Hand-over note after the customer visit

The customer moulds small plastic parts and assembles battery-powered goods. It wants a ready-to-fly quadcopter with a camera for beginners aged 14 and over, and plans 100,000 a year. Buyers will fly it indoors and on calm, dry days outside, and they will crash it.

What it has to do:
- Send 720p video to a phone over Wi-Fi, looking forward and slightly down.
- Answer a 2.4 GHz handset at 40 m in the open.
- Fly for 6 minutes on a charge.
- Lift at least a tenth more than its own weight at 3.7 V, so that it still climbs late in the charge.
- Weigh no more than 150 g at take-off.
- Fit, ready to fly, in a carton 380 mm square and 150 mm high inside.
- Stand in 50 mm grass with the camera clear.
- Fly sideways into a wall without the blades touching it. People will pick it up by its outer edge, which must take 4 N upward.
- Survive a 1 m drop onto a hard floor.
- Cut the power within 0.2 s when a rotor is blocked.
- Show the pilot which end is the nose at dusk.

It will be sold in dry and in humid countries.

The customer already sells the battery and its charging lead, and both stay. The pack is a 3.7 V, 600 mAh lithium-polymer cell, 43 x 25 x 9 mm and 16 g. It gives 15 A for short spells. Its 30 mm leads end in a keyed two-pin plug of 2 mm pitch. The user changes it by hand, without tools, and charges it outside the craft.

Two limits at the works. Assembly is by hand, with screwdrivers, hand presses and soldering irons; there is no plastic welding and no glue dispensing. The toolroom will accept up to three side-acting cores in a mould.

The designer's answer:

**What six minutes on a small pack allows**

The pack holds 3.7 V x 0.6 Ah = 2.2 Wh. Spread over 6 minutes that is 22 W, or about 6 A, for everything on board. Hovering power is therefore the first problem.

I specify a take-off mass of 133 g, which is what my tally of pieces comes to. I size the rotors for it, 33 g each. The other load cases are a blocked rotor, a drop onto the skids and a lift by one guard.

**Large slow propellers, or small fast ones**

A 7 x 20 mm coreless motor can drive a propeller of about 55 mm directly. That saves the gears, but ideal hovering power rises as the diameter falls. Lifting 0.32 N takes about 1.0 W of ideal power at 135 mm and 2.4 W at 55 mm. With this pack the direct drive loses.

I choose 135 mm propellers on a 170 mm square, which leaves 35 mm between neighbouring tips. Over the guards the craft measures about 342 mm. A propeller 20 mm larger with the same gaps would add 40 mm and miss the carton.

**What the motor must turn**

I estimate that a rotor lifts 33 g at 4,350 rpm on 3.7 mN m. The motor is rated at 0.85 mN m, so it needs a reduction. A 10-tooth pinion and a 60-tooth gear of module 0.3 give 6:1 at 10.5 mm centres. With 88 % passed by the stage, 0.85 x 6 x 0.88 = 4.5 mN m at the rotor, and 12 mN m stalled.

Thrust goes roughly with speed squared. At 3.7 V I expect 4,950 rpm and 42 g a rotor, which is 4 x 42 / 133 = 1.26 times the weight. A full cell gives 5,200 rpm and 46 g. That takes 3.7 x (5,200 / 4,350)² = 5.3 mN m, and 4,950 rpm takes 4.8 mN m. Both are above the continuous 4.5 mN m, so full throttle is for short climbs.

The rotor turns on a 1.96 mm stainless steel shaft in two sintered bronze bushes of 2 x 5 x 2 mm. The shaft's head backs the gear, whose hub pushes on the lower bush in flight. At rest a loose acetal collar carries the rotor on the upper bush.

The collar is 9.4 mm long and the shaft 39 mm, to keep the blades off the motor towers. With 4 mm less, they would pass less than 1 mm above them. A 1 m fall ends at 4.4 m/s. I estimate that a blade swings on its root at 60 Hz, so if the hub stops dead, the blade dips 4.4 / (2π x 60) = 12 mm at its centre of percussion, 38 mm out from the hub. Over the tower, at most 13 mm out, that makes 12 x 13 / 38 = 4.1 mm, and about 4.7 mm is there. The price is that a side knock on a blade bends the shaft about a quarter harder.

One nylon carrier holds both the motor and the bushes, so one mould sets the gear centres. Nylon grows in damp air, so the bores are moulded 10.45 mm apart and reach 10.5 mm in ordinary room air.

**Shells that are also the frame**

A separate frame under a cover would be easy to stiffen, but only 17 g remains below the mass limit. At 150 g the thrust ratio is already down to 168 / 150 = 1.12. So two shells, joined at a level seam, form the body and four hollow arms.

They are polypropylene, 0.75 mm thick. I estimate 520 cm² of skin, which weighs about 35 g. ABS at 0.9 mm would weigh 49 g. Polypropylene also bends in a crash where a stiffer plastic is more likely to crack.

Fourteen screws enter from below, so the top stays clean. Each motor stands in a slotted tower, and five 3 mm vents open each pod's floor.

**Keeping blades off walls**

Full rings of the guards' 86 mm radius would overlap, because the rotors are 170 mm apart. Each guard is instead an outer arc on three spokes. Its rim stands 15.7 mm outside the blade tip. A tongue enters the pod and one screw holds the guard to a ribbed ear on the lower shell, so a broken guard is quick to replace.

**Landing gear and camera**

Two skids stand 118 mm apart at their centrelines. Split pegs snap into sockets in the belly. I estimate that they let go at about 8 N, which should spare the sockets in a bad landing.

The camera hangs under the battery door and looks 15 degrees down. Its case is 55.7 mm above the floor. A camera in the nose would see more freely but would need its own window and mount in the shells. The price of my choice is that the door's latch tab stands about 20 degrees above the lens axis and may enter the picture.

**Changing the pack**

The pack lies in a belly bay 27 mm wide. The 61 mm length leaves 12 mm behind the cell for the mated plugs. A foam pad, held in the bay's roof between its two windows and squeezed from 4 to 3.4 mm, presses the cell on the door. On the cell, it would be needed on every spare pack too. Glue doesn't hold on polypropylene, so the pad is pressed into a pocket 2 mm deep, which is 0.4 mm shorter and narrower than the foam. The door swings on a 1.5 mm steel pin, and a moulded U-spring latches it. Once it is open, the cell drops into the hand and draws its plug out after it.

**Electronics and leads**

One 43 x 47 mm board carries the controller, inertial sensor, barometer and motor switches. Silicone grommets give it a resonance of about 230 Hz, between the blades' 173 Hz and the motors' 430 Hz.

Each motor returns through a 20 milliohm shunt. More than 2.8 A for 0.1 s counts as a jam, and all four motors stop. That puts 4.06² x 0.91 x 0.1 = 1.5 J into the held motor. All four stalled on a full cell draw about 13.8 A of the pack's 15 A. That rests on an estimated 0.06 ohm in the cell, which must be measured; if it is much lower, the firmware has to limit the current.

Motor leads run inside each arm, below the seam, in slits on two bulkheads; the lamp leads share the inner slit. Red lamps mark the nose and green the tail. The tail switch feeds the electronics' regulator and the camera, and carries no motor current. With it off, resistors hold the motors off.

Bought parts are the motors, pack, 720p Wi-Fi camera, 2.4 GHz radio with a 31 mm wire antenna, switch, plugs, sockets, hinge pin and screws.

**How the pieces are made**

At 100,000 a year the plastic pieces are injection moulded, and the shells, door and camera case have draft on their walls.
- Shells, door, guards, skids and propellers are polypropylene. The tower slots run out through the top edge, so the upper shell needs no side core. The lower shell needs two for its hinge lugs, and the door three for its latch and knuckles. Each propeller needs one for its cross hole. The skids are drawn sideways, so their split pegs need none.
- Gears and collars are acetal; pinions and carriers are nylon.
- Lenses are clear polystyrene. The camera case and hub caps are ABS, and the caps are chromed.
- Shafts are headed from wire, knurled, drilled and ground. Bushes are pressed and sintered.
- Grommets are moulded silicone, foam pieces are die cut, the barometer's two with adhesive backs, and the circuit boards are FR4.

**Assembly and repair**

The lower shell carries everything. Lenses, lamp boards and switch go in first, then four drives built on the bench, then the board and its plugs. The foam pad, pack, door and camera follow from below. The upper shell closes the craft. Collars, propellers, cross screws and caps go on top, then guards and skids. Propellers, guards and skids can be changed without opening the shells.

**Check against the brief**

- Carton: met, about 342 mm square and 134 mm high, which leaves 16 mm above the caps.
- Mass, 150 g: met on the 133 g tally, which is also the specified mass; it still needs a scale.
- Lift at 3.7 V: met on paper at 1.26 times the weight; to be tested.
- Six minutes: to be tested. At the full 22 W the sum comes out at 6 minutes only if the pack gives its full capacity. Hovering takes less: 3.7 / (6 x 0.88) = 0.70 mN m a motor, which draws 1.24 A. Four of them and 0.35 A for the rest make 5.3 A, or 0.53 Ah in 6 minutes, which leaves 0.07 Ah for climbs if the pack gives its full 0.6 Ah at nearly 9 C; that is to be measured.
- 720p video: met by the module. The view past the latch tab is to be tested; if the tab shows, it must be shortened or the camera moved.
- Control at 40 m: to be tested, with the Wi-Fi camera running.
- 50 mm grass: met, 55.7 mm.
- Blades off a wall: met for an unbent rim, with 15.7 mm from tip to rim. The tips turn up to 6 mm above the middle of the 2.8 mm rim, so at a lean of 30 degrees (15.7 + 2.8) x 0.87 - 6 x 0.5 = 13 mm remains to the wall; how far the rim gives in a fast hit isn't shown, and is to be worked out, then tested.
- 4 N on the outer edge: to be tested. I expect the spokes to bear about 5.5 N and the ear 11 N.
- 1 m drop: to be tested. On paper the blades clear the motor towers, with 4.7 mm against a dip of 4.1 mm. Their tips dip about 20 mm but stand only about 8 mm above the body, so they will touch it or a spoke if they stop over one. Whether the blades bear that, and what the skids, sockets and door latch must carry, has yet to be calculated.
- Blocked rotor: set at 0.1 s against 0.2 s, but not shown late in the charge. Four rotors held together draw 13.8 / 4 = 3.45 A each on a full cell and only about 2.8 A at 3.4 V, so the trip level must be lowered, yet stay above the 1.8 A that a motor draws at full power; to be tested in firmware.
- Nose and tail at dusk: lamp colour tells them apart; how well the lamps under the arms show from the side is to be tested.
- Humid countries: allowed for in the gear centres only up to 0.5 % growth. In humid air nylon grows 1 % or more, which takes them past 10.55 mm; the mesh and the bushes' grip there need a sum; to be tested damp and dry.
- Given pack, changed by hand: met for size and the plug's pitch; the socket's key must be matched to a sample pack. The foam pad stays in the bay's roof, so packs fit as they are sold; how well its pocket still grips it after many changes is to be tested.
- Hand assembly: met with screws, snaps, press fits, soldered leads and adhesive-backed foam.
- Side cores: met, three at most.

design.py (build123d, millimetres) builds the pieces and their assembly, and ends with product, the parts list, where each made piece names the folder of its shop programs. Its other words: bodies: what moves as one, the first standing still; joins: how the copies of a body hold; joints: a tree, each at 0 in the pose drawn; after: joints that move first; holds_by: the pair that keeps a setting, or hand, or load; stops: copies that meet at the end of a range; couples: gears, screws, belts and cables; cables: drawn only; order: each copy with the way it comes from, and how far; show: about six seconds of the product at work; comes_out: pulls right out; limbs: a latch, tab or flap that bends as part of its piece; yearly: how many are made in a year; spec: the ratings, loads, sizes and flows of such a product; drives: what moves each axis; balances: it walks, flies, swims or balances. Part 1 of 2:

FILE: design.py
"""Toy camera quadcopter: 340 mm over the guards, four geared coreless motors, one lithium cell."""

import cmath
import functools
import math
from bisect import bisect

from build123d import *


# ---- Layout. The nose points to -y. Heights count from the seam between the shells, except the skids'.
ROTOR_SQUARE = 170
SEAM = 99  # above the floor
ARM = ROTOR_SQUARE / math.sqrt(2)  # centre to rotor axis
ARM_ANGLES = (225, 135, 45, 315)  # rotors 1 to 4: front right, rear right, rear left, front left
BLADE_ANGLES = (145, 41, 319, 222)
SPINS = (1, -1, 1, -1)  # 1 is anticlockwise from above
WALL = 0.75
DRAFT = 1
CORE_DRAFT = 0.6  # on bosses, ribs and bores

# ---- Skin. Rows are (along the arm, value); fullness 0.41 is an ellipse and 1 a square corner.
NOSE, WAIST, POD_R = 56, 40, 13.8
NOSE_LINE = [(56, 24.5), (76, 14.5), (97, 11), (109, 11.8)]  # half width on the side of the nose or tail
FLANK_LINE = [(52, 18), (76, 12.5), (97, 10.7), (109, 11.8)]  # half width on the side of the waist
POD_TOP, POD_BOTTOM = 11, -10.7
CROWN = [(0, 24.8), (40, 22.7), (80, 15.8), (104, 11.6), (ARM, POD_TOP)]
KEEL = [(0, 31), (22, 30.7), (40, 28.2), (60, 16.8), (80, 10.8), (99, 6.9), (ARM, -POD_BOTTOM)]
CROWN_FULLNESS = [(0, 0.39), (60, 0.41), (92, 0.56), (ARM, 0.86)]
CHIN_FULLNESS = [(0, 0.72), (28, 0.52), (58, 0.38), (95, 0.46), (ARM, 0.63)]  # below the nose and the tail
FLANK_FULLNESS = [(0, 0.41), (58, 0.38), (95, 0.46), (ARM, 0.63)]
POD_DOME = 0.24  # of its height: how far the skin falls to the pod's edge
POD_EDGE_R, POD_EDGE_Z, POD_EDGE_ROUND = 13.4, 8.6, 0.5  # the crisp edge round each pod's top
LEAN = 0.03  # of the half width: the skin's draft at the seam
TOWER_D, TOWER_TOP, TOWER_FOOT = 11.4, 22, 1
TOWER_SLOTS, TOWER_SLOT_W, TOWER_SLOT_Z = 6, 2.8, 13

# ---- Tapping screws, as (thread, clearance hole, pilot hole, boss, well for the head)
LARGE = (1.7, 1.9, 1.35, 3.4, 3.6)
SMALL = (1.4, 1.6, 1.1, 2.8, 3)
SCREW_LENGTH, SHORT_LENGTH, CROSS_D, CROSS_LENGTH = 6, 4, 1.2, 5
SEAT = 1  # plastic under a screw's head
NECK_SCREWS = [(-15.7, 7), (-15.7, -7)]  # from the rotor axis
NOSE_SCREW, NOSE_SCREW_INSET, WAIST_SCREW_INSET, WELL_ROOF = (26.8, 57.8), 5, 3.4, -3.7
TABS, TAB_H, TAB_DEPTH = (0.14, 0.45, 0.66), 1.6, 2.2  # shares of each rim's length
BULKHEADS = [(60, -9), (93, -2.5)]  # (along the arm, top)
MOTOR_LEAD, LAMP_LEAD, CELL_LEAD = 0.8, 0.5, 1.3  # over the insulation: AWG 26, 32 and 22
FORK_W, FORK_SLIT, FORK_FLOOR, FORK_TOP = 4.4, 2 * MOTOR_LEAD - 0.1, -2.2, 2  # on each bulkhead, for the leads
EAR_END, EAR_T, EAR_TIP, WEB_T, WEB_Y, WEB_DEPTH = 27, 1.3, 7, 1, 2.9, 7.6  # the bracket under each guard
POD_VENTS, POD_VENT_D, POD_VENT_R = 5, 3, 5.2

# ---- Drive
MODULE, PINION_TEETH, GEAR_TEETH, SHIFT, BACKLASH = 0.3, 10, 60, 0.35, 0.09
RATIO = GEAR_TEETH / PINION_TEETH
CENTRES = MODULE * (PINION_TEETH + GEAR_TEETH) / 2
SWELL, BUSH_PRESS = 0.05, 0.1  # nylon grows as it takes up moisture, so the carrier is moulded short between its bores, and tight on its bushes
MOTOR_D, MOTOR_L, MOTOR_Z, SPINDLE_D, SPINDLE_L = 7, 20, -2.2, 1, 4.5  # coreless motor, size 0720
PINION_Z, PINION_FACE, PINION_BORE, PINION_TIP_CUT = -6, 3, SPINDLE_D, 0.04
GEAR_Z, GEAR_FACE, GEAR_RIM_D, GEAR_SPOKES, GEAR_HUB_D = -5.5, 2, 15.2, 5, 4
BUSH_BORE, BUSH_D, BUSH_L, BUSH_Z = 2, 5, 2, (-2.5, 9.1)  # ISO 2795 sintered bush, 2 x 5 x 2
SHAFT_D, SHAFT_L, SHAFT_Z, SHAFT_HEAD, KNURL_L = BUSH_BORE - 0.04, 39, -7.2, (3, 0.7), 3.8
PRESS, BITE, END_FLOAT = 0.06, 0.16, 0.3  # BITE: of a knurl or of crush ribs, on the diameter
PLATE, TUBE_D, SLEEVE_D, SLEEVE_DEPTH = 1, 6.6, 8.6, 12
PEGS, PEG_D = [(5.8, 10), (5.8, -10)], 1.2
COLLAR_D, PIP_D = 4, 2
CROSS_Z, FLAT_Z, FLAT_DEPTH = 29, 26.5, 0.3  # the propeller screw, and the flat on the shaft's tip

# ---- Propeller
PROP_D, HUB_D, HUB_Z, HUB_TOP = 135, 6, 20.5, 33.3
CAP_D, CAP_H = 7, 1.7
STEM_D, STEM_L, BEAD = 3.6, 1.9, 0.06
BLADE_PLAN = [(2, 2.2, 0), (14, 3, 20), (PROP_D / 2, 0.6, 1.2), (64, -9.6, 2), (13, -17.5, 2.5), (2, -2.2, 0)]  # x, y, corner radius
BLADE_ROWS = [(1.5, 32.7, 21, 1.1), (24, 32.7, 19.5, 1), (46, 32.5, 18, 0.9), (69, 32.1, 16.5, 0.8)]  # radius, leading edge's height, pitch angle, thickness
BLADE_LEAD, BLADE_CHORD, BLADE_CAMBER = 3.5, 22.5, 0.5

# ---- Guard. Rows are (outward, across, height, width, depth), from the rotor axis.
GUARD_R, RIM_Z, RIM_W, RIM_H, RIM_ARC = 86, 26.5, 2.8, 5.6, 40
SIDE_SPOKE = [(19.5, 12.5, 3.1, 3, 3.4), (22.7, 25, 5.2, 3, 3.6), (30, 41, 8.9, 2.8, 3.5), (37, 54, 12.4, 2.8, 3.4), (41, 62, 15.4, 2.8, 3.6),
              (44.2, 66.2, 19, 3.2, 4.4), (48.6, 67.4, 23.2, 3.6, 5.4), (55.5, 63.7, 26, 3.2, 5.6)]
MIDDLE_SPOKE = [(26, 0, 3.4, 4.5, 3), (40, 0, 6.8, 3.2, 2.8), (56, 0, 10.8, 3, 2.7), (68, 0, 14.2, 3, 2.6), (76, 0, 17.6, 3.2, 2.4),
                (81.2, 0, 21, 4.4, 2.2), (83.6, 0, 24, 7.5, 1.9), (84.3, 0, 26.8, 12, 1.4)]
TONGUE_X, TONGUE_W, GUARD_HUB_H, GUARD_RIB_H, GUARD_SCREW_X = 10, 12, 6, 4, 18.6
GUARD_HUB = [(14.3, TONGUE_W / 2), (17.3, 15.5), (22.5, 15.5), (29, 3.2)]

# ---- Skid. Heights count from the floor.
SOCKET_X, SOCKET_Y, SOCKET_Z, SOCKET_D, SOCKET_DEPTH = 41.5, 33, 70, 9.4, 11
SPLAY = [(0, 59), (25, 55.7), (43, 52.6), (51, 49.4), (60, 44.4), (SOCKET_Z, SOCKET_X)]  # (height, x of the leg)
FOOT_Y, FOOT_R = 43.5, 11
LEG_W, LEG_T, ROOT_W, ROOT_T, ROOT_L = 6, 2.6, 8.8, 4.4, 14
PRONG_D, PRONG_SLOT, PRONG_ROOT, BARB, BARB_BACK = 4, 1.6, 2.5, 0.45, 50

# ---- Battery bay, door and switch
BAY_W, BAY_FRONT, BAY_REAR, BAY_MOUTH, BAY_ROOF = 27, -23, 38, -31, -20.6
CELL, CELL_Y, CELL_PLAY, CELL_PAD, CELL_PAD_R, ROOF_WINDOWS = (25, 43, 9), 4.5, 0.5, (20, 5, 4), 1, (-8, 15.5)
PAD_POCKET, PAD_AT = (CELL_PAD[0] - 0.4, CELL_PAD[1] - 0.4, 2), (0, sum(ROOF_WINDOWS) / 2)  # in the bay's roof; it grips the foam
DOOR_T, DOOR_OPEN, FIN_T, FIN_DEPTHS, HEEL, HEEL_STOP = 0.9, 100, 1.9, (4.2, 8.5), 7, BAY_REAR + 1.1
HINGE_D, HINGE_L, KNUCKLE_R, KNUCKLE_X, KNUCKLE_W, LUG_X, LUG_W = 1.5, 28, 1.8, 12.1, 3.6, 8, 4
HINGE_Y, HINGE_Z = BAY_REAR + 3.2, BAY_MOUTH + KNUCKLE_R
LATCH_W, LATCH_T, LATCH_BEND, LATCH_ROOT, LATCH_TOP, LEDGE_Z, LATCH_OPEN, LATCH_BAR = 12, 1.25, 2.4, -18.3, -23.6, -28.4, 14, (5, 0.9)
LATCH_BARB, LATCH_TAB, LATCH_LIP = 0.75, 4, 1.4
SWITCH, SWITCH_Y, SWITCH_TRAVEL, SWITCH_PITCH, KNOB, KNOB_L = (8.6, 4.4, 4), 51.8, 2, 2, 2, 4
# Plugs, as (length, width, socket's height, plug's height outside it, pitch, pins)
POWER_PLUG, LAMP_PLUG, CAMERA_PLUG = (5.9, 4.5, 6, 2, 2, 2), (4.3, 3.2, 4.2, 1.5, 1.25, 2), (5.5, 3.2, 4.2, 1.5, 1.25, 3)
CELL_PLUG = (*POWER_PLUG[:2], 8, 6, *POWER_PLUG[4:])  # both halves hang on leads, and are long enough to grip
CELL_PLUG_Y, LEAD_WINDOW, LEAD_WINDOW_X, CAMERA_LEAD_Y = 34.3, (9, 7), -8, 45.3

# ---- Boards and lamps
BOARD, BOARD_T, BOARD_Z, BOARD_HOLES, BOARD_HOLE_D, POST_D = (43, 47), 0.8, -12, (24, 38), 3.6, 4.4
RING_D, RING_FLANGE, RING_LIP, RING_SQUEEZE = 4.8, 2.6, (3.2, 4), 0.2  # the lip's inner and outer diameter
SHOULDER_D, SHOULDER_HEAD = 2.4, (4.6, 0.9)
RING_GAP = RING_FLANGE - RING_SQUEEZE  # from the board to the post, and to the screw's head
SHOULDER_L = BOARD_T + 2 * RING_GAP
MOTOR_SOCKET, LAMP_SOCKET, SWITCH_SOCKET, CAMERA_SOCKET = (18.2, 9.4), (18.7, 2.9), (-5.8, 20.6), (5.2, 20.6)
RADIO, RADIO_Y, BAROMETER = (12, 1, 19), -16.2, (-4.4, -9.2)
FOAM_D, FOAM_BORE, FOAM_T = 7, 3.5, 2
CELL_PADS = [(0, 15.6), (0, 9.7)]
LAMP_AT, LENS, LENS_TOP, LENS_FLANGE, LENS_R, LENS_TILT = 78, (12, 6), -5, 0.6, 12, 14
LAMP_BOARD, LAMP_SCREW_X, LAMP_PEG_X, LAMP_PADS = (-14, 10.5, 7), -11.6, 8.6, [(-8.4, 1.4), (-8.4, -1.4)]

# ---- Camera
CASE, CASE_Y, CASE_UP, CASE_DOWN, CASE_WALL, CASE_R, CASE_BOSS = (21, 32), 21, 5.4, 6, 1.1, 4, 3.2
CAMERA_Z = BAY_MOUTH - DOOR_T - CASE_UP
CAMERA_TILT, BARREL_D, CASE_LEAD_X, CASE_SEAT = 15, 6, 2.5, 1.4
CASE_SCREWS, MOUNT_SCREWS = [(6, 2), (-6, 2)], [(6, 8), (-6, 8)]


# ---------------------------------------------------------------- shared features

def tan(degrees):
    return math.tan(math.radians(degrees))


def post(d, z0, z1, at=(0, 0), draft=CORE_DRAFT):
    """A round boss or core pin: d across at z0, and wider by its draft toward z1."""
    way = Plane((*at, z0), z_dir=(0, 0, z1 - z0))
    return Solid.make_cone(d / 2, d / 2 + abs(z1 - z0) * tan(draft), abs(z1 - z0), way) if draft else Solid.make_cylinder(d / 2, abs(z1 - z0), way)


def pad(length, width, z0, z1, at=(0, 0), r=0.0, draft=CORE_DRAFT):
    """A rib, block or pocket: length x width at z0, and larger by its draft toward z1."""
    grow = abs(z1 - z0) * tan(draft)
    with BuildPart() as block:
        for z, more in ((z0, 0), (z1, grow)):
            with BuildSketch(Plane((*at, z))):
                if r >= width / 2:
                    SlotOverall(length + 2 * more, width + 2 * more)
                elif r:
                    RectangleRounded(length + 2 * more, width + 2 * more, r + more)
                else:
                    Rectangle(length + 2 * more, width + 2 * more)
        loft(ruled=True)
    return block.part.solid()


def along_arm(distance, z=0):
    """A place on each arm, with x pointing outward."""
    return [Rot(0, 0, angle) * Pos(distance, 0, z) for angle in ARM_ANGLES]


def placed(places, *shapes):
    return [shape.moved(place) for place in places for shape in shapes]


def corners(x, y):
    """Four places mirrored about both axes, in the order of the rotors."""
    return [(math.copysign(x, math.cos(math.radians(a))), math.copysign(y, math.sin(math.radians(a)))) for a in ARM_ANGLES]


def fair(rows, level=True):
    """A fair curve through rows (x, y), as a function of x."""
    line = Edge.make_spline([Vector(*row) for row in rows], [(1, 0), (1, 0)] if level else None)
    xs, ys = zip(*[(p.X, p.Y) for p in line.positions([k / 400 for k in range(401)])])

    def value(x):
        k = min(max(bisect(xs, x), 1), len(xs) - 1)
        return ys[k - 1] + (ys[k] - ys[k - 1]) * (min(x, xs[-1]) - xs[k - 1]) / (xs[k] - xs[k - 1])
    return value


def oval(centre, across, up):
    """A closed oval section with the half axes across and up."""
    step = math.pi / 4
    points = [centre + up * math.cos(k * step) + across * math.sin(k * step) for k in range(9)]
    return Wire([Edge.make_spline(points, [across * step] * 2, parameters=list(range(9)), scale=False)])


PODS, LAMPS = along_arm(ARM), along_arm(LAMP_AT)
TOWER_AT, MOTOR_AT = (-CENTRES, 0), (SWELL - CENTRES, 0)


# ---------------------------------------------------------------- skin

def conic(across, fullness):
    """Height of a conic section, from 1 on the ridge (across = 0) to 0 at the seam (across = 1)."""
    w, k = (2 * fullness / (1 - fullness)) ** 2, 1 / (1 - LEAN)
    a, b, c = k * k - w * (k - 1), 2 * k * k * across + w * (1 - k * across), (k * across) ** 2
    return 1 - 2 * c / (b + math.sqrt(b * b - 4 * a * c))


def spots(fullness, count=14):
    """Places across a conic section, closest together round its shoulder."""
    w = fullness / (1 - fullness)
    bend = cmath.acosh(w) / 2 or 1e-6
    steps = [(1 + (cmath.tanh((2 * k / count - 1) * bend) / cmath.tanh(bend)).real) / 2 for k in range(1, count)]
    return [(2 * w * t * (1 - t) * (1 - LEAN) + t * t) / ((1 - t) ** 2 + 2 * w * t * (1 - t) + t * t) for t in steps] + [1]


@functools.cache
def rims():
    """The seam on both sides of an arm that lies along x: from the nose, and from the waist, to the pod."""
    return [Edge.make_spline([Vector(a, hand * b) for a, b in [(start / math.sqrt(2),) * 2, *line, (ARM, POD_R)]], [(1, -hand), (1, 0)])
            for hand, start, line in ((1, NOSE, NOSE_LINE), (-1, WAIST, FLANK_LINE))]


@functools.cache
def skin(side, wall=0.0, stations=30):
    """The solid within the upper (side 1) or lower (side -1) skin, or within its wall: one arm lofted, its pod revolved, and both mirrored."""
    height, *fullness = map(fair, (CROWN, CROWN_FULLNESS, CROWN_FULLNESS) if side > 0 else (KEEL, CHIN_FULLNESS, FLANK_FULLNESS))

    @functools.cache
    def station(u):
        ends = [rim @ u for rim in rims()]
        return Vector((ends[0].X + ends[1].X - (NOSE + WAIST) / math.sqrt(2) * (1 - u) ** 2) / 2, 0), ends

    def point(u, half, f):
        ridge, ends = station(u)
        p = ridge + (ends[half] - ridge) * f
        across, dome = f * p.X / ends[half].X, POD_DOME * u ** 6 * (side > 0)
        return p + Vector(0, 0, side * height(p.length) * conic(across, fullness[half](ridge.X)) * (1 - dome * across ** 2))

    def inset(u, half, f):
        p, du, df = point(u, half, f), math.copysign(1e-4, 0.5 - u), math.copysign(1e-6, 0.5 - f)
        normal = (point(u + du, half, f) - p).cross(point(u, half, f + df) - p).normalized()
        a, b, z = p - normal * math.copysign(wall, normal.Z * side)
        if u == 0:  # the first section lies in the planes of symmetry
            a, b = (a + abs(b)) / 2, math.copysign((a + abs(b)) / 2, b)
        return Vector(ARM if u == 1 else a * bool(u or f), b * bool(f), z * (f < 1))

    sections = []
    for k in range(stations + 1):
        u = 1 - (1 - k / stations) * (1 - 0.35 * k / stations)
        halves = [[inset(u, 0, 0)] + [inset(u, half, f) for f in spots(fullness[half](station(u)[0].X))] for half in (0, 1)]
        if k == stations:  # the pod is round
            halves[1] = [Vector(p.X, -p.Y, p.Z) for p in halves[0]]
        sections.append(Wire([Edge.make_spline(points, parameters=list(range(len(points)))) for points in (halves[0][::-1], halves[1])]))
    pod = Face.revolve(sections[-1].edges().sort_by(Axis.Y)[0], 180, Axis((ARM, 0, 0), (0, 0, 1)))
    faces = [face.rotate(Axis.Z, 45) for face in [*Shell.make_loft(sections).faces(), pod]]
    for plane in (Plane.YZ, Plane.XZ):
        faces += [face.mirror(plane) for face in faces]
    seam = Wire([edge for edge in Shell(faces).edges() if abs((edge @ 0.5).Z) < 1e-6])
    return Solid(Shell([*faces, Face(seam)]))


def tab_places():
    """Places along the seam, with x pointing into the shell."""
    places = []
    for rim, hand in zip(rims(), (1, -1)):
        for share in TABS:
            p, inward = (rim @ share).rotate(Axis.Z, 45), (rim % share).rotate(Axis.Z, 45 - 90 * hand)
            places += [Location(Plane((p.X * x, p.Y * y, 0), (inward.X * x, inward.Y * y, 0))) for x, y in corners(1, 1)]
    return places


# The screws along the seam, with x pointing into the shell: two in the nose, two in the tail, one in each flank
RIM_SCREWS = [Pos(x, y) * Rot(0, 0, -math.copysign(90, y)) * Pos(NOSE_SCREW_INSET, 0) for x, y in corners(*NOSE_SCREW)]
RIM_SCREWS += [Rot(0, 0, turn) * Pos(WAIST_SCREW_INSET - WAIST, 0) for turn in (0, 180)]
BOARD_POSTS = corners(BOARD_HOLES[0] / 2, BOARD_HOLES[1] / 2)
SOCKETS = [Pos(x, y, SOCKET_Z - SEAM) for x, y in corners(SOCKET_X, SOCKET_Y)]
BAY_L, BAY_AT = BAY_REAR - BAY_FRONT, (0, (BAY_REAR + BAY_FRONT) / 2)


# ---------------------------------------------------------------- upper shell

def pod_top(wall=0.0):
    """The low dome on a pod, whose crisp edge runs out into the arm, or the hollow under it."""
    eye, r, edge, top, foot = BUSH_D / 2, POD_EDGE_R - wall, POD_EDGE_Z - wall, POD_TOP + 0.15 - wall, 0 if wall else 1
    with BuildPart() as dome:
        with BuildSketch(Plane.XZ) as profile:
            with BuildLine():
                Polyline((eye, top), (eye, foot), (r + (edge - foot) * tan(DRAFT), foot), (r, edge))
                Bezier((eye, top), ((eye + r) / 2, top - 0.3), (r, edge))
            make_face()
            fillet(profile.vertices().sort_by_distance((r, edge, 0))[0], POD_EDGE_ROUND)
        revolve()
    return dome.part.rotate(Axis.Z, 180)


@functools.cache
def upper_outside():
    """The upper skin with its four pod tops and motor towers."""
    r, top_r = TOWER_D / 2, TOWER_D / 2 - (TOWER_TOP - POD_TOP) * tan(DRAFT)
    with BuildPart() as tower:
        with BuildSketch(Plane.XZ) as profile:
            Polygon((0, 8), (r + TOWER_FOOT, 8), (r + TOWER_FOOT, POD_TOP - 1.2), (r, POD_TOP + TOWER_FOOT), (top_r, TOWER_TOP), (0, TOWER_TOP), align=None)
            fillet(profile.vertices().group_by(Axis.Y)[-1].sort_by(Axis.X)[-1], 0.8)
        revolve()
    with BuildPart() as outside:
        add(skin(1))
        add(placed(PODS, pod_top()))
        add(placed(along_arm(ARM - CENTRES), tower.part))
    return outside.part


@functools.cache
def upper_room():
    """The hollow of the upper shell, less its bosses and ribs."""
    tower_bore = TOWER_D - 2 * (WALL + 0.05 + (TOWER_TOP - POD_TOP) * tan(DRAFT))
    with BuildPart() as room:
        add(skin(1, WALL))
        add(placed(PODS, pod_top(WALL)))
        add(placed(PODS, post(tower_bore, TOWER_TOP - WALL - 0.05, 6, TOWER_AT, DRAFT),
                   post(tower_bore, POD_TOP + 1, POD_TOP - 2, TOWER_AT, 20),  # leads the motor and its wires into the tower
                   post(TUBE_D + 0.4, POD_TOP + 1, 8),  # the carrier's tube comes through
                   pad(6, TONGUE_W + 0.2, GUARD_HUB_H + 0.4, 0, (POD_R - 1.5, 0), draft=DRAFT)))  # notch for the guard
        # Screw bosses, ribs that hold the carriers and the switch down, and the pin that stops the motor
        add(placed(PODS, *[post(LARGE[3], 0, POD_TOP + 2, at) for at in NECK_SCREWS],
                   *[pad(5, WALL, 0, POD_TOP, (POD_R - 1.3, 0), draft=0.5).rotate(Axis.Z, math.degrees(math.atan2(y, x))) for x, y in PEGS],
                   post(1.4, MOTOR_Z + MOTOR_L + 0.3, TOWER_TOP, (1.8 - CENTRES, 0))), mode=Mode.SUBTRACT)
        add([pad(WALL, 7, 0, 24, (x, SWITCH_Y + 2), draft=0.5) for x in (-3.4, 3.4)], mode=Mode.SUBTRACT)
        add(placed(RIM_SCREWS, post(SMALL[3], 0, 24), pad(NOSE_SCREW_INSET, WALL, TAB_H, 24, (-NOSE_SCREW_INSET / 2 - 1, 0), draft=0.5)), mode=Mode.SUBTRACT)
        add(placed(PODS, *[post(LARGE[2], 7, -1, at, 0) for at in NECK_SCREWS]) + placed(RIM_SCREWS, post(SMALL[2], SCREW_LENGTH - 0.5, -1, draft=0)))
    return room.part


def tower_slots():
    """Cooling slots down the side of each tower."""
    slot = pad(4, TOWER_SLOT_W, TOWER_SLOT_Z, TOWER_TOP + 2, (TOWER_D / 2 + 0.55, 0), 0.5)
    return placed(along_arm(ARM - CENTRES), *[slot.rotate(Axis.Z, (k + 0.5) * 360 / TOWER_SLOTS) for k in range(TOWER_SLOTS)])


def make_upper_shell():
    with BuildPart() as shell:
        add(upper_outside())
        add(upper_room(), mode=Mode.SUBTRACT)
        add(tower_slots(), mode=Mode.SUBTRACT)
    return shell.part


# ---------------------------------------------------------------- lower shell

def socket_cone(wall=0.0):
    return post(SOCKET_D - 2 * wall, wall, 17.5, draft=6)


def ear_webs(start, end, top):
    """The two webs that run from a pod's floor through its wall and out under the guard."""
    return [pad(end - start, WEB_T, top, POD_BOTTOM, ((start + end) / 2, y), draft=0.5) for y in (-WEB_Y, WEB_Y)]


def guard_ear():
    """A channel under the guard's hub. It bears 11 N upward on the guard's rim, twice what the spokes do."""
    start = TONGUE_X - 1
    with BuildPart() as webs:
        add([pad(EAR_END, WEB_T + 0.2, 0, POD_BOTTOM, (start + EAR_END / 2, y), draft=-0.5) for y in (-WEB_Y, WEB_Y)])
    with BuildPart() as ear:
        with BuildSketch(Plane.XZ):
            Polygon((start, -1), (start, -WEB_DEPTH - 1.7), (POD_R, -WEB_DEPTH), (EAR_END - 1.5, -1), align=None)
        extrude(amount=TONGUE_W, both=True)
        add(webs.part, mode=Mode.INTERSECT)
        half = [(start, TONGUE_W / 2), (GUARD_SCREW_X, TONGUE_W / 2), (EAR_END, EAR_TIP / 2)]
        with BuildSketch() as plan:
            Polygon(*[(x, -y) for x, y in half], *half[::-1], align=None)
            fillet(plan.vertices().filter_by(lambda v: v.X > POD_R), 1.5)
        extrude(amount=-EAR_T)
    return ear.part


@functools.cache
def lower_outside():
    """The lower skin with the bay's rim, the hinge lugs, the skid sockets and the ears for the guards."""
    with BuildPart() as lugs:
        for x in (-LUG_X, LUG_X):
            add(pad(LUG_W, 2 * KNUCKLE_R + 2.4, HINGE_Z, BAY_ROOF + 5, (x, HINGE_Y - 1.2), draft=0.5))
            with Locations((x, HINGE_Y, HINGE_Z)):
                Cylinder(KNUCKLE_R, LUG_W, rotation=(0, 90, 0))
    with BuildPart() as outside:
        add(skin(-1))
        add(pad(BAY_W + 1.8, BAY_L + 1.8, BAY_MOUTH, BAY_ROOF, BAY_AT, 2.9, 0.5))
        add([lugs.part, *placed(SOCKETS, socket_cone()), *placed(PODS, guard_ear())])
    return outside.part


@functools.cache
def lower_tabs():
    """What stands above the seam: tabs inside the upper shell's rim, and the forks whose slits pinch each arm's leads."""
    with BuildPart() as tab:
        with BuildSketch(Plane.XZ):
            Polygon((WALL + 0.15, 0), (WALL + TAB_DEPTH, 0), (WALL + TAB_DEPTH - 0.1, TAB_H), (WALL + 0.7, TAB_H), (WALL + 0.25, TAB_H / 2), align=None)
        extrude(amount=WALL / 2, both=True)
    with BuildPart() as fork:
        with BuildSketch(Plane.YZ):
            Polygon((FORK_SLIT / 2 + 0.03, 0), (FORK_W / 2, 0), (FORK_W / 2 - 0.1, FORK_TOP), (FORK_SLIT / 2 + 0.6, FORK_TOP), (FORK_SLIT / 2 + 0.05, FORK_TOP / 2), align=None)
        extrude(amount=WALL / 2, both=True)
        mirror(about=Plane.XZ)
    return placed(tab_places(), tab.part) + [prong for x, _ in BULKHEADS for prong in placed(along_arm(x), *fork.part.solids())]


def bulkhead(top):
    """A rib across an arm, with the root of its fork."""
    with BuildPart() as rib:
        add(pad(WALL, 50, 0, BAY_MOUTH, draft=0.5))
        with BuildSketch(Plane.YZ):
            half = [(25, BAY_MOUTH), (25, top), (FORK_W / 2 - 0.2 * top, top), (FORK_W / 2, 0), (FORK_SLIT / 2 + 0.03, 0), (FORK_SLIT / 2, FORK_FLOOR)]
            Polygon(*half, *[(-y, z) for y, z in half[::-1]], align=None)
        extrude(amount=2, both=True, mode=Mode.INTERSECT)
    return rib.part


@functools.cache
def lower_room():
    """The hollow of the lower shell, less its bay, bosses, collars and ribs."""
    deep = BAY_MOUTH - 2
    roof_top = BAY_ROOF + WALL
    bay_lean = 2 * (roof_top - BAY_MOUTH) * tan(DRAFT)
    lens_collar = pad(LENS[0] + 1.9, LENS[1] + 1.9, LENS_TOP, -16, r=LENS[1])
    lamp_top = LENS_TOP + 0.8
    with BuildPart() as room:
        add(skin(-1, WALL))
        add(placed(SOCKETS, socket_cone(WALL)))
        # Battery bay, with the board's posts, the stops for the door's heels and the ribs over the hinge lugs; bosses of the skid sockets
        add(pad(BAY_W + 1.5 - bay_lean, BAY_L + 1.5 - bay_lean, roof_top, deep, BAY_AT, 2.5, DRAFT), mode=Mode.SUBTRACT)
        add([*[post(POST_D, BOARD_Z - RING_GAP, BAY_ROOF, at) for at in BOARD_POSTS],
             pad(PAD_POCKET[0] + 2 * WALL, PAD_POCKET[1] + 2 * WALL, BAY_ROOF + PAD_POCKET[2] + WALL, BAY_ROOF, PAD_AT, CELL_PAD_R + WALL),  # round the foam pad's pocket
             *[pad(FIN_T + 0.4, 2.2, roof_top - 0.2, deep, (x, BAY_REAR + 0.5)) for x in (-KNUCKLE_X, KNUCKLE_X)],
             *[pad(0.9, 14, roof_top + 2, deep, (x, BAY_REAR + 7.3), draft=0.5) for x in (1 - LUG_X, LUG_X - 1)],
             *placed(SOCKETS, post(PRONG_D + 0.1 + 2 * WALL, SOCKET_DEPTH, -1, draft=0.5))], mode=Mode.SUBTRACT)
        # Pods, lamps and screw bosses
        add(placed(PODS, *[post(LARGE[4] + 1.5, -PLATE, -12, at) for at in NECK_SCREWS], *[post(3.4, -PLATE, -12, at) for at in PEGS]), mode=Mode.SUBTRACT)
        # The ears' webs carry the guard's tongue and pass under the gear; a pip holds the shaft up while its propeller is off
        add(placed(PODS, *ear_webs(TONGUE_X, POD_R + 1, 0), *ear_webs(POD_VENT_R - 1, TONGUE_X + 1, GEAR_Z - 1.5), post(PIP_D, SHAFT_Z - SHAFT_HEAD[1] - END_FLOAT, -12)), mode=Mode.SUBTRACT)
        add(placed(LAMPS, lens_collar, post(SMALL[3], lamp_top, -18, (LAMP_SCREW_X, 0)), post(2.6, lamp_top, -12, (LAMP_PEG_X, 0)),
                   pad(2, 2, LENS_TOP - 0.2, -12, (LAMP_PEG_X - 1.3, 0))), mode=Mode.SUBTRACT)
        add(placed(LAMPS, post(PEG_D, lamp_top + BOARD_T + 0.5, lamp_top - 1, (LAMP_PEG_X, 0), 0)), mode=Mode.SUBTRACT)
        add(placed(RIM_SCREWS, post(SMALL[4] + 1.5, 0, deep), pad(8, SMALL[4] + 1.3, WELL_ROOF + WALL, deep, (-4, 0))), mode=Mode.SUBTRACT)
        # Ribs: bulkheads across the arms with their forks, tabs' ribs along the seam, and the switch's cradle
        add([rib for x, top in BULKHEADS for rib in placed(along_arm(x), bulkhead(top))], mode=Mode.SUBTRACT)
        add(placed(tab_places(), pad(TAB_DEPTH + 1, WALL, 0, deep, (WALL + TAB_DEPTH / 2 - 0.5, 0), draft=0.5)), mode=Mode.SUBTRACT)
        add([pad(SWITCH[0] + 2, WALL, 1 - SWITCH[2], deep, (0, SWITCH_Y - SWITCH[1] / 2 - 0.5), draft=0.5),
             *[pad(WALL, 8, 1 - SWITCH[2], deep, (x, SWITCH_Y + 1.5), draft=0.5) for x in (-1.7, 1.7)],
             *[pad(1, 9, -1, deep, (x, SWITCH_Y + 1.35), draft=0.5) for x in (-SWITCH[0] / 2 - 0.65, SWITCH[0] / 2 + 0.65)]], mode=Mode.SUBTRACT)
        # Seats and holes
        add([pad(SWITCH[0], SWITCH[1] + 0.2, -SWITCH[2], 0, (0, SWITCH_Y), draft=0),
             pad(KNOB + SWITCH_TRAVEL + 1, 3, -SWITCH[2] / 2 - KNOB / 2 - 0.3, 0, (0, NOSE - 0.6)),
             pad(LATCH_W + 1.2, 3, LEDGE_Z, roof_top + 1, (0, BAY_FRONT - 0.6)),
             *[post(LARGE[2], BAY_ROOF + WALL + 0.5, BOARD_Z, at, 0) for at in BOARD_POSTS],
             *placed(PODS, *[post(PEG_D + 0.2, -PLATE - 3, -PLATE / 2, at, 0) for at in PEGS]),
             *placed(LAMPS, pad(LENS[0] + 0.2, LENS[1] + 0.2, -14, LENS_TOP + 1, r=LENS[1], draft=0.5), post(SMALL[2], lamp_top - SCREW_LENGTH + 0.3, lamp_top + 1, (LAMP_SCREW_X, 0), 0))])
    return room.part


@functools.cache
def lower_openings():
    deep = BAY_MOUTH - 3
    bay_lean = 2 * (BAY_ROOF - BAY_MOUTH) * tan(DRAFT)
    with BuildPart() as bay:
        add(pad(BAY_W - bay_lean, BAY_L - bay_lean, BAY_ROOF, deep, BAY_AT, 1.8, DRAFT))
        for x, y in corners(BAY_W / 2, CELL[1] / 2 + CELL_PLAY + WALL / 2):  # a stop at each corner of the cell, and guides beside it
            add([pad(9, WALL, BAY_ROOF - 7, BAY_ROOF + 1, (x, CELL_Y + y)),
                 pad(BAY_W - CELL[0] - 2 * CELL_PLAY, WALL, BAY_ROOF - 7, BAY_ROOF + 1, (x, CELL_Y + 0.6 * y))], mode=Mode.SUBTRACT)
        add([pad(17, 17, BAY_ROOF + WALL + 0.5, BAY_ROOF - 1, (0, y), 3) for y in ROOF_WINDOWS])
        add(pad(*PAD_POCKET[:2], BAY_ROOF + PAD_POCKET[2], BAY_ROOF - 1, PAD_AT, CELL_PAD_R))
        add(pad(*LEAD_WINDOW, BAY_ROOF + WALL + 0.5, BAY_ROOF - 1, (LEAD_WINDOW_X, CELL_PLUG_Y - 0.5), 1))  # the battery socket passes here on its leads
    belly = [pad(CAMERA_PLUG[0] + 0.8, CAMERA_PLUG[1] + 0.8, BAY_ROOF, BAY_MOUTH + 3, (0, CAMERA_LEAD_Y), 0.8),
             *[pad(FIN_T + 0.8, 6.4, BAY_ROOF + WALL + 0.5, -28, (x, HEEL_STOP + 3.23)) for x in (-KNUCKLE_X, KNUCKLE_X)]]
    with BuildPart() as well:
        add([post(SMALL[4], -SEAT, deep, draft=0.5), post(SMALL[1], 0.5, -SEAT - 1, draft=0), pad(7, SMALL[4] - 0.4, WELL_ROOF, deep, (-3.5, 0), draft=0.5)])
    with BuildPart() as neck_well:
        add([post(LARGE[4], -PLATE - SEAT, -12), post(LARGE[1], -PLATE + 0.5, -PLATE - SEAT - 1, draft=0)])
    with BuildPart() as socket:
        add([post(PRONG_D + 0.09, SOCKET_DEPTH + 0.5, -1, draft=0.5), post(PRONG_D, 0.9, -0.5, draft=30)])
    vents = [post(POD_VENT_D, POD_BOTTOM + 2.5, POD_BOTTOM - 1, (POD_VENT_R, 0)).rotate(Axis.Z, k * 360 / POD_VENTS) for k in range(POD_VENTS)]
    return [bay.part, *belly, *placed(RIM_SCREWS, well.part), *placed(SOCKETS, socket.part),
            *placed(PODS, *placed([Pos(*at) for at in NECK_SCREWS], neck_well.part), *vents, post(LARGE[1], 0, -3, (GUARD_SCREW_X, 0), 0))]


def hinge_bore(d):
    return Solid.make_cylinder(d / 2, HINGE_L + 2, Plane((-HINGE_L / 2 - 1, HINGE_Y, HINGE_Z), z_dir=(1, 0, 0)))


def make_lower_shell():
    with BuildPart() as shell:
        add(lower_outside())
        add(lower_room(), mode=Mode.SUBTRACT)
        add(lower_tabs())
        add([*lower_openings(), hinge_bore(HINGE_D - PRESS / 2)], mode=Mode.SUBTRACT)
    return shell.part


# ---------------------------------------------------------------- battery door

def latch_line():
    """The middle of the latch's U-spring in (y, z): root, top of the inner leg, top of the outer leg, finger tab."""
    return [(LATCH_ROOT, BAY_MOUTH - DOOR_T), (LATCH_ROOT - 0.15, LATCH_TOP), (LATCH_ROOT - 0.15 - LATCH_BEND, LATCH_TOP), (BAY_FRONT + LATCH_T / 2 + 0.2, BAY_MOUTH - DOOR_T - LATCH_TAB)]


def latch_width():
    """The latch's two sides, drafted both ways from the door's outer face."""
    with BuildPart() as sides:
        add([pad(LATCH_W, 12, BAY_MOUTH - DOOR_T, end, (0, LATCH_ROOT - 2), draft=-CORE_DRAFT) for end in (LATCH_TOP + 2, BAY_MOUTH - LATCH_TAB - 2)])
    return sides.part


def door_latch():
    """A U-spring whose barb hooks over the ledge in the bay's front wall. A fingertip pushes the tab back, and draws the door open by its lip."""
    root, inner, outer, tab = latch_line()
    half, bend, front = LATCH_T / 2, LATCH_BEND / 2, tab[0] - LATCH_T / 2
    with BuildPart() as latch:
        with BuildSketch(Plane.YZ):
            with BuildLine():
                Polyline((inner[0] + half, inner[1]), (root[0] + half, root[1]), (root[0] - half, root[1]), (inner[0] - half, inner[1]))
                SagittaArc((inner[0] - half, inner[1]), (outer[0] + half, outer[1]), half - bend)
                Polyline((outer[0] + half, outer[1]), (tab[0] + half + 0.07, LEDGE_Z), (tab[0] + half, tab[1]), (front, tab[1]),
                         (front - LATCH_LIP, tab[1] + 0.6), (front - LATCH_LIP, tab[1] + 1.1), (front, tab[1] + 1.3), (front - 0.06, LEDGE_Z + 0.05),
                         (BAY_FRONT - LATCH_BARB, LEDGE_Z + 0.4), (BAY_FRONT - LATCH_BARB, LEDGE_Z + 0.9), (outer[0] - half, outer[1]))
                SagittaArc((outer[0] - half, outer[1]), (inner[0] + half, inner[1]), bend + half)
            make_face()
        extrude(amount=LATCH_W, both=True)
        add(latch_width(), mode=Mode.INTERSECT)
    return latch.part


def door_fin():
    """A rib down the door that deepens to the hinge and ends in a heel. Open, the heel lies in the belly's slot, flat on its stop."""
    hinge = Vector(HINGE_Y, HINGE_Z)
    root, tip = (hinge + Vector(HEEL_STOP - HINGE_Y, up).rotate(Axis.Z, -DOOR_OPEN) for up in (HEEL - 1.2, HEEL))
    with BuildPart() as sides:
        add([pad(FIN_T, 2 * BAY_L, HINGE_Z, HINGE_Z + way * 12, draft=-CORE_DRAFT) for way in (1, -1)])
    with BuildPart() as fin:
        with BuildSketch(Plane.YZ):
            Polygon((BAY_FRONT, BAY_MOUTH), (BAY_FRONT, BAY_MOUTH - DOOR_T), (-4, BAY_MOUTH - FIN_DEPTHS[0]), (HINGE_Y, BAY_MOUTH - FIN_DEPTHS[1]), (tip.X + 0.1, HINGE_Z), tip, root,
                    (HINGE_Y, HINGE_Z + KNUCKLE_R - 0.1), (HINGE_Y - KNUCKLE_R + 0.1, HINGE_Z), (HINGE_Y - KNUCKLE_R, BAY_MOUTH), align=None)
        extrude(amount=FIN_T, both=True)
        add(sides.part, mode=Mode.INTERSECT)
        with Locations((0, HINGE_Y, HINGE_Z)):
            Cylinder(KNUCKLE_R, KNUCKLE_W, rotation=(0, 90, 0))
    return fin.part


def make_battery_door():
    latch, fin = door_latch(), door_fin()
    with BuildPart() as door:
        with BuildSketch(Plane.XY.offset(BAY_MOUTH - DOOR_T)):
            with Locations(BAY_AT):
                RectangleRounded(BAY_W + 1.8, BAY_L + 1.8, 2.9)
            with Locations((0, LATCH_ROOT - LATCH_T / 2)):
                Rectangle(LATCH_W + 1.6, 8, align=(Align.CENTER, Align.MAX), mode=Mode.SUBTRACT)
            with Locations(*[(x, y + CASE_Y) for x, y in MOUNT_SCREWS]):
                Circle(SMALL[1] / 2, mode=Mode.SUBTRACT)
        extrude(amount=DOOR_T)
        with Locations((-KNUCKLE_X, 0), (KNUCKLE_X, 0)):
            add(fin)
        add(pad(2 * KNUCKLE_X, LATCH_BAR[0], BAY_MOUTH - DOOR_T, BAY_MOUTH - DOOR_T - LATCH_BAR[1], (0, LATCH_ROOT + (LATCH_BAR[0] - LATCH_T) / 2), draft=-3))  # carries the latch to the ribs
        add(hinge_bore(HINGE_D + 0.2), mode=Mode.SUBTRACT)
        add(latch)
    return door.part


# ---------------------------------------------------------------- drive

def make_motor_carrier():
    tube_ends = (BUSH_Z[0] + 0.1, BUSH_Z[1] + BUSH_L - 0.1)
    sleeve_top = MOTOR_Z + SLEEVE_DEPTH
    with BuildPart() as motor_seat:  # three straight ribs in the drafted bore grip the motor
        add(post(MOTOR_D + PRESS, MOTOR_Z, sleeve_top + 1))
        with PolarLocations((MOTOR_D - BITE) / 2, 3):
            Box(1, 0.8, 2 * (sleeve_top - 0.8), align=(Align.MIN, Align.CENTER, Align.CENTER), mode=Mode.SUBTRACT)
    with BuildPart() as carrier:
        with BuildSketch(Plane.XY.offset(-PLATE)):
            for start, ends, width in (((0, 0), PEGS, 2.3), (MOTOR_AT, NECK_SCREWS, 4)):
                for end in ends:
                    SlotCenterPoint(tuple((a + b) / 2 for a, b in zip(start, end)), end, width)
            with Locations((-CENTRES / 2, 0)):
                Rectangle(CENTRES, 5)
            with Locations(*NECK_SCREWS):
                Circle(LARGE[1] / 2, mode=Mode.SUBTRACT)
        extrude(amount=PLATE)
        add([post(TUBE_D, tube_ends[1], tube_ends[0]), post(SLEEVE_D, sleeve_top, MOTOR_Z - 0.8, MOTOR_AT),
             pad(CENTRES - 5, 0.8, sleeve_top - 2, -PLATE / 2, (-CENTRES / 2, 0)), *[post(PEG_D, -PLATE - 2, -PLATE / 2, at, 0) for at in PEGS]])
        # Bores: motor, pinion, the two bush seats and the clearance between them; a slit pinches the leads against the can
        add([motor_seat.part.moved(Pos(*MOTOR_AT)), post(4.4, MOTOR_Z - 1, MOTOR_Z + 1, MOTOR_AT, 0), post(BUSH_D - 1, BUSH_Z[0], tube_ends[1]),
             post(BUSH_D - BUSH_PRESS, BUSH_Z[0] + BUSH_L, BUSH_Z[0]), post(BUSH_D - BUSH_PRESS, BUSH_Z[1], BUSH_Z[1] + BUSH_L), pad(3, FORK_SLIT, 1.5, sleeve_top + 1, (-CENTRES - SLEEVE_D / 2, 0))], mode=Mode.SUBTRACT)
        mouths = [e for e in carrier.edges().filter_by(GeomType.CIRCLE) if abs(e.radius - BUSH_D / 2) < PRESS and not tube_ends[0] + 0.1 < e.arc_center.Z < tube_ends[1] - 0.1]
        chamfer(mouths, 0.2)
    return carrier.part


def toothed(teeth, shift, tip_cut=0.0):
    """The outline of an involute wheel, 20 degrees, with a tooth on +x."""
    pitch_r = MODULE * teeth / 2
    base_r, root_r, tip_r = pitch_r * math.cos(math.radians(20)), pitch_r + MODULE * (shift - 1.4), pitch_r + MODULE * (shift + 1) - tip_cut
    thick = MODULE * (math.pi / 2 + 2 * shift * tan(20)) - BACKLASH / 2

    def flank(r, side, tooth):
        pressure = math.acos(min(base_r / r, 1))
        angle = thick / 2 / pitch_r + tan(20) - math.radians(20) - math.tan(pressure) + pressure
        return Vector(r, 0).rotate(Axis.Z, side * math.degrees(angle) + tooth * 360 / teeth)

    radii = (max(base_r, root_r), (max(base_r, root_r) + tip_r) / 2, tip_r)
    with BuildSketch() as outline:
        with BuildLine():
            for k in range(teeth):
                for side in (-1, 1):
                    ThreePointArc(*[flank(r, side, k) for r in radii])
                    if root_r < base_r:
                        Line(flank(root_r, side, k), flank(base_r, side, k))
                Line(flank(tip_r, -1, k), flank(tip_r, 1, k))
                Line(flank(root_r, 1, k), flank(root_r, -1, k + 1))
        make_face()
    return outline.sketch


def make_pinion():
    teeth = toothed(PINION_TEETH, SHIFT, PINION_TIP_CUT)
    with BuildPart() as pinion:
        extrude(teeth.moved(Pos(0, 0, PINION_Z) * Rot(0, 0, 180 / PINION_TEETH)), PINION_FACE, dir=(0, 0, 1))
        add(post(PINION_BORE, PINION_Z, PINION_Z + PINION_FACE, draft=0), mode=Mode.SUBTRACT)
        chamfer(pinion.faces().sort_by(Axis.Z)[-1].inner_wires()[0].edges(), 0.15)
    return pinion.part


def make_main_gear():
    teeth = toothed(GEAR_TEETH, -SHIFT)
    with BuildPart() as gear:
        extrude(teeth.moved(Pos(0, 0, GEAR_Z)), GEAR_FACE, dir=(0, 0, 1))
        add(post(GEAR_RIM_D, GEAR_Z, GEAR_Z + GEAR_FACE, draft=0), mode=Mode.SUBTRACT)
        with BuildSketch(Plane.XY.offset(GEAR_Z)):
            with PolarLocations(GEAR_RIM_D / 4 + 0.5, GEAR_SPOKES):
                Rectangle(GEAR_RIM_D / 2, 1.2)
        extrude(amount=1.2)
        add(post(GEAR_HUB_D, SHAFT_Z, BUSH_Z[0] - END_FLOAT, draft=0))
        add(post(SHAFT_D - PRESS / 2, SHAFT_Z, BUSH_Z[0], draft=0), mode=Mode.SUBTRACT)
        chamfer(gear.faces().sort_by(Axis.Z)[0].inner_wires()[0].edges(), 0.3)
    return gear.part


def make_rotor_shaft():
    """The head carries the lift. The cross hole for the propeller's screw lies near the tip, where a knock hardly bends the shaft, and the flat lines it up with the hub's."""
    head_d, head_h = SHAFT_HEAD
    with BuildPart() as shaft:
        add([post(SHAFT_D, SHAFT_Z, SHAFT_Z - head_h + SHAFT_L, draft=0), post(head_d, SHAFT_Z, SHAFT_Z - head_h, draft=0),
             post(SHAFT_D + PRESS, SHAFT_Z, SHAFT_Z + KNURL_L, draft=0)])
        chamfer(shaft.edges().sort_by(Axis.Z)[-1], 0.3)
        fillet(shaft.edges().sort_by(Axis.Z)[0], 0.3)
        with Locations((0, 0, CROSS_Z)):
            Cylinder(CROSS_D / 2 + 0.025, head_d, rotation=(90, 0, 0), mode=Mode.SUBTRACT)
        with Locations((0, SHAFT_D / 2 - FLAT_DEPTH, FLAT_Z)):
            Box(SHAFT_D, SHAFT_D, SHAFT_L, align=(Align.CENTER, Align.MIN, Align.MIN), mode=Mode.SUBTRACT)
    return shaft.part


def make_bush():
    with BuildPart() as bush:
        with BuildSketch():
            Circle(BUSH_D / 2)
            Circle(BUSH_BORE / 2, mode=Mode.SUBTRACT)
        extrude(amount=BUSH_L)
    return bush.part


def make_collar():
    """A loose spacer under the hub; at rest it carries the rotor on the upper bush, with the blades about 4.7 above the motor towers."""
    with BuildPart() as collar:
        add(post(COLLAR_D, BUSH_Z[1] + BUSH_L, HUB_Z))
        add(post(SHAFT_D + 0.14, BUSH_Z[1], HUB_Z, draft=0), mode=Mode.SUBTRACT)
        chamfer(collar.faces().sort_by(Axis.Z)[0].inner_wires()[0].edges(), 0.2)
    return collar.part


# ---------------------------------------------------------------- propellers

def camber_line(row, rise=0.0):
    """Leading, middle and trailing point of a blade section, lifted by a share of its thickness."""
    x, top, pitch, thick = row
    return [Vector(x, BLADE_LEAD - BLADE_CHORD * f, top - BLADE_CHORD * f * tan(pitch) + bow + rise * t)
            for f, bow, t in ((0, 0, 0.8), (0.5, BLADE_CAMBER, thick), (1, 0, 0.8))]


def cross_hole():
    """The propeller screw's counterbore and pilot, along y; it taps both walls of the hub."""
    steps = ((2.5, 2.3, 4), (0.8 * CROSS_D, -4, 2.5))
    return [post(d, y0, y1, draft=0).moved(Pos(0, 0, CROSS_Z) * Rot(-90, 0, 0)) for d, y0, y1 in steps]


def hub_bore():
    """The bore for the shaft; a ramp leads onto its flat."""
    r, flat = BUSH_BORE / 2, BUSH_BORE / 2 - FLAT_DEPTH
    with BuildPart() as bore:
        add(post(BUSH_BORE, HUB_Z, HUB_TOP, draft=0))
        with BuildSketch(Plane.YZ):
            Polygon((r + 0.1, FLAT_Z), (r + 0.1, HUB_TOP), (flat, HUB_TOP), (flat, FLAT_Z + 0.8), align=None)
        extrude(amount=r, both=True, mode=Mode.SUBTRACT)
    return bore.part


def cap_stem(more, length):
    """The cap's stem with its retaining bead, or the socket for it."""
    r, z = (STEM_D + more) / 2, HUB_TOP - STEM_L / 2
    with BuildPart() as stem:
        with BuildSketch(Plane.XZ):
            Polygon((0, HUB_TOP), (r, HUB_TOP), (r, z + 0.15), (r + BEAD, z - 0.05), (r + BEAD, z - 0.3), (r, z - 0.6), (r - 0.1, HUB_TOP - length), (0, HUB_TOP - length), align=None)
        revolve()
    return stem.part


@functools.cache
def make_propeller_ccw():
    sections = []
    for row in BLADE_ROWS:
        upper, lower = camber_line(row, 0.5), camber_line(row, -0.5)
        sections.append(Wire([Edge.make_three_point_arc(*upper), Edge.make_line(upper[2], lower[2]), Edge.make_three_point_arc(*lower[::-1]), Edge.make_line(lower[0], upper[0])]))
    with BuildPart() as blade:
        with BuildSketch(Plane.XY.offset(HUB_Z)) as plan:
            Polygon(*[(x, y) for x, y, _ in BLADE_PLAN[::-1]], align=None)
            for x, y, r in BLADE_PLAN:
                if r:
                    fillet(plan.vertices().sort_by_distance((x, y, 0))[0], r)
        extrude(amount=HUB_TOP - HUB_Z + 1)
        add(Solid.make_loft(sections), mode=Mode.INTERSECT)
    with BuildPart() as propeller:
        add(post(HUB_D, HUB_TOP, HUB_Z, draft=-DRAFT))
        with PolarLocations(0, 2):
            add(blade.part)
        add([hub_bore(), cap_stem(0, STEM_L + 0.2), *cross_hole()], mode=Mode.SUBTRACT)
        chamfer(propeller.faces().sort_by(Axis.Z)[0].inner_wires()[0].edges(), 0.3)
    return propeller.part


def make_propeller_cw():
    with BuildPart() as propeller:
        add(make_propeller_ccw())
        mirror(about=Plane.YZ, mode=Mode.REPLACE)
    return propeller.part


def make_hub_cap():
    stem = cap_stem(1.5 * PRESS, STEM_L)
    with BuildPart() as cap:
        add(post(CAP_D, HUB_TOP, HUB_TOP + CAP_H, draft=-3))
        fillet(cap.edges().sort_by(Axis.Z)[-1], 0.6)
        add(stem)
        add(post(1.2, HUB_TOP, HUB_TOP - STEM_L), mode=Mode.SUBTRACT)
    return cap.part


# ---------------------------------------------------------------- guard

def spoke_frames(rows, ways, step):
    """Sections along a spoke, as (centre, half width across, half depth up)."""
    path = Edge.make_spline([Vector(*row[:3]) for row in rows], ways)
    shares = [path.param_at_point(Vector(*row[:3])) for row in rows]
    count, frames = round(path.length / step), []
    for share in (k / count for k in range(count + 1)):
        k = min(max(bisect(shares, share), 1), len(rows) - 1)
        f = (share - shares[k - 1]) / (shares[k] - shares[k - 1])
        width, depth = (a + (b - a) * f for a, b in zip(rows[k - 1][3:], rows[k][3:]))
        across = Vector(0, 0, 1).cross(path % share).normalized()
        frames.append((path @ share, across * width / 2, (path % share).cross(across) * depth / 2))
    return frames

@functools.cache
def guard_spokes():
    """The side spoke, which curls into the rim, and the middle spoke."""
    outward = Vector(1, 0).rotate(Axis.Z, RIM_ARC)
    rim_end = (*tuple(outward * (GUARD_R - RIM_W / 2))[:2], RIM_Z, RIM_W, RIM_H)
    start = (Vector(*SIDE_SPOKE[1][:3]) - Vector(*SIDE_SPOKE[0][:3])).normalized()
    return spoke_frames([*SIDE_SPOKE, rim_end], [start, outward.rotate(Axis.Z, -90)], 3.5), spoke_frames(MIDDLE_SPOKE, None, 3)


def guard_hub(wall=0.0):
    """The fan-shaped hub with its tongue, or the pocket in it."""
    half = [(TONGUE_X, TONGUE_W / 2), *GUARD_HUB]
    with BuildPart() as hub:
        with BuildSketch(Plane.XY.offset(0.8 * bool(wall))) as plan:
            Polygon(*[(x, -y) for x, y in half], *half[::-1], align=None)
            fillet(plan.vertices().filter_by(lambda v: v.X > GUARD_HUB[0][0] + 1), 2)
            if wall:
                offset(amount=-wall, kind=Kind.INTERSECTION)
        extrude(amount=GUARD_HUB_H, taper=-DRAFT if wall else DRAFT)
    return hub.part


def make_guard():
    hub, pocket = guard_hub(), guard_hub(1.15)
    side, middle = ([oval(*frame) for frame in frames] for frames in guard_spokes())
    with BuildPart() as guard:
        revolve(Face(side[-1]), Axis((0, 0, 0), (0, 0, -1)), 2 * RIM_ARC)
        spoke = Solid.make_loft(side)
        add([spoke, spoke.mirror(Plane.XZ)])
        add(Solid.make_loft(middle))
        add(hub)
        add(pocket, mode=Mode.SUBTRACT)
        add(post(LARGE[3] + 0.4, GUARD_HUB_H + 0.6, 0.4, (GUARD_SCREW_X, 0), DRAFT))
        fillet(guard.edges().filter_by(GeomType.CIRCLE).sort_by_distance((GUARD_SCREW_X, 0, GUARD_HUB_H + 1))[0], 0.8)
        add(pad(GUARD_HUB[-1][0] - TONGUE_X - 1.4, 0.9, GUARD_RIB_H, 0.4, ((GUARD_HUB[-1][0] + TONGUE_X) / 2, 0)))  # ties the boss to the tongue and the middle spoke
        add(post(LARGE[2], GUARD_HUB_H - 0.3, 0, (GUARD_SCREW_X, 0), 0), mode=Mode.SUBTRACT)
    return guard.part


# ---------------------------------------------------------------- skid

def skid_peg():
    """A split peg on a solid root. Each barb is the peg's own circle, set outward, so it passes the socket once its prong has bent 0.4 (1.1 % strain; the tips stay 0.5 apart).
    The barb's sloping back takes up the play, and lets the skid go at a pull of about 8 N."""
    catch = SOCKET_DEPTH - 0.08
    rows = [(0, 0, PRONG_D + 0.16), (catch, 0, PRONG_D), (catch + BARB / tan(BARB_BACK), BARB, PRONG_D), (catch + 0.7, BARB, PRONG_D), (catch + 2.2, -0.35, PRONG_D)]  # height, set outward, diameter
    with BuildPart() as peg:
        for z, outward, d in rows:
            with BuildSketch(Plane((0, outward, z)).rotated((0, 0, -90))):
                Circle(d / 2)
        loft(ruled=True)
        split(bisect_by=Plane.XZ, keep=Keep.BOTTOM)
        mirror(about=Plane.XZ)
        with BuildSketch(Plane.YZ):
            with Locations((0, PRONG_ROOT + SOCKET_DEPTH)):
                SlotOverall(2 * SOCKET_DEPTH, PRONG_SLOT, rotation=90)
        extrude(amount=PRONG_D, both=True, mode=Mode.SUBTRACT)
    return peg.part


def make_skid():
    splay = fair(SPLAY, level=False)
    knee = SOCKET_Z - ROOT_L
    with BuildLine() as side_view:
        half = [(0, SOCKET_Y, SOCKET_Z), (0, SOCKET_Y, knee), (0, FOOT_Y, LEG_T / 2)]
        FilletPolyline(*[(x, -y, z) for x, y, z in half], *half[::-1], radius=FOOT_R)
    path, count, sections = side_view.wire(), 64, []
    for share in (k / count for k in range(count + 1)):
        p, flare = path @ share, max(((path @ share).Z - knee) / ROOT_L, 0) ** 2
        width, thick = LEG_W + (ROOT_W - LEG_W) * flare, LEG_T + (ROOT_T - LEG_T) * flare
        sections.append(oval(p + Vector(splay(p.Z), 0), Vector(1, 0, 0).cross(path % share) * thick / 2, Vector(width / 2, 0)))
    peg = skid_peg()
    with BuildPart() as skid:
        add(Solid.make_loft(sections))
        with Locations(*[(SOCKET_X, y, SOCKET_Z) for y in (-SOCKET_Y, SOCKET_Y)]):
            add(peg)
    return skid.part


# ---------------------------------------------------------------- lamps, boards and camera case

def lens_body(wall=0.0):
    """The lens's cup, or its hollow; the face follows the underside of the arm."""
    keel = -fair(KEEL)(LAMP_AT)
    with BuildPart() as body:
        add(pad(LENS[0] - 2 * wall, LENS[1] - 2 * wall, keel - 3, LENS_TOP + 0.8, r=LENS[1], draft=0.5))
        with Locations(Pos(0, 0, keel) * Rot(0, -LENS_TILT, 0) * Pos(0, 0, LENS_R)):
            Cylinder(LENS_R - wall, 3 * LENS[0], rotation=(0, 90, 0), mode=Mode.INTERSECT)
    return body.part


def make_lamp_lens():
    cup, hollow = lens_body(), lens_body(0.85)
    with BuildPart() as lens:
        add([cup, pad(LENS[0] + 2 * LENS_FLANGE, LENS[1] + 2 * LENS_FLANGE, LENS_TOP, LENS_TOP + 0.8, r=LENS[1], draft=0)])
        add(hollow, mode=Mode.SUBTRACT)
    return lens.part


def make_lamp_board():
    start, end, width = LAMP_BOARD
    with BuildPart() as board:
        with BuildSketch():
            with Locations(((start + end) / 2, 0)):
                RectangleRounded(end - start, width, 2)
            with Locations((LAMP_SCREW_X, 0)):
                Circle(SMALL[1] / 2, mode=Mode.SUBTRACT)
            with Locations((LAMP_PEG_X, 0)):
                Circle(PEG_D / 2 + 0.1, mode=Mode.SUBTRACT)
        extrude(amount=BOARD_T)
    return board.part


def make_flight_board():
    with BuildPart() as board:
        with BuildSketch():
            RectangleRounded(*BOARD, 3)
            with Locations(*BOARD_POSTS):
                Circle(BOARD_HOLE_D / 2, mode=Mode.SUBTRACT)
        extrude(amount=BOARD_T)
    return board.part


def make_cell_pad():
    """Pressed into a pocket in the bay's roof, and squeezed by 0.6 under it, it holds the cell on the door. With the door open the cell is free, and tips out into the hand."""
    with BuildPart() as foam:
        with BuildSketch():
            RectangleRounded(*CELL_PAD[:2], CELL_PAD_R)
        extrude(amount=CELL_PAD[2])
    return foam.part


def make_damping_ring():
    """A grommet of 20 Shore A, at its free height. It lines the board's hole, has a lip on each face and a narrow bead on the screw's shoulder, so the board touches neither screw nor post.
    Four of 3.7 N/mm carry 7 g at 230 Hz: above the blades' 170 Hz, and well under the motors' 430 Hz and the gears' 4.3 kHz."""
    bore, inner, outer = SHOULDER_D / 2, RING_LIP[0] / 2, RING_LIP[1] / 2
    half = [(BOARD_HOLE_D / 2, 0), (RING_D / 2, 0), (RING_D / 2, 0.4), (outer + 0.1, 0.7), (outer, RING_FLANGE), (inner, RING_FLANGE), (inner - 0.1, 0), (bore, -0.25)]
    with BuildPart() as ring:
        with BuildSketch(Plane.XZ):
            Polygon(*[(r, BOARD_T + z) for r, z in half], *[(r, -z) for r, z in half[::-1]], align=None)
        revolve()
    return ring.part
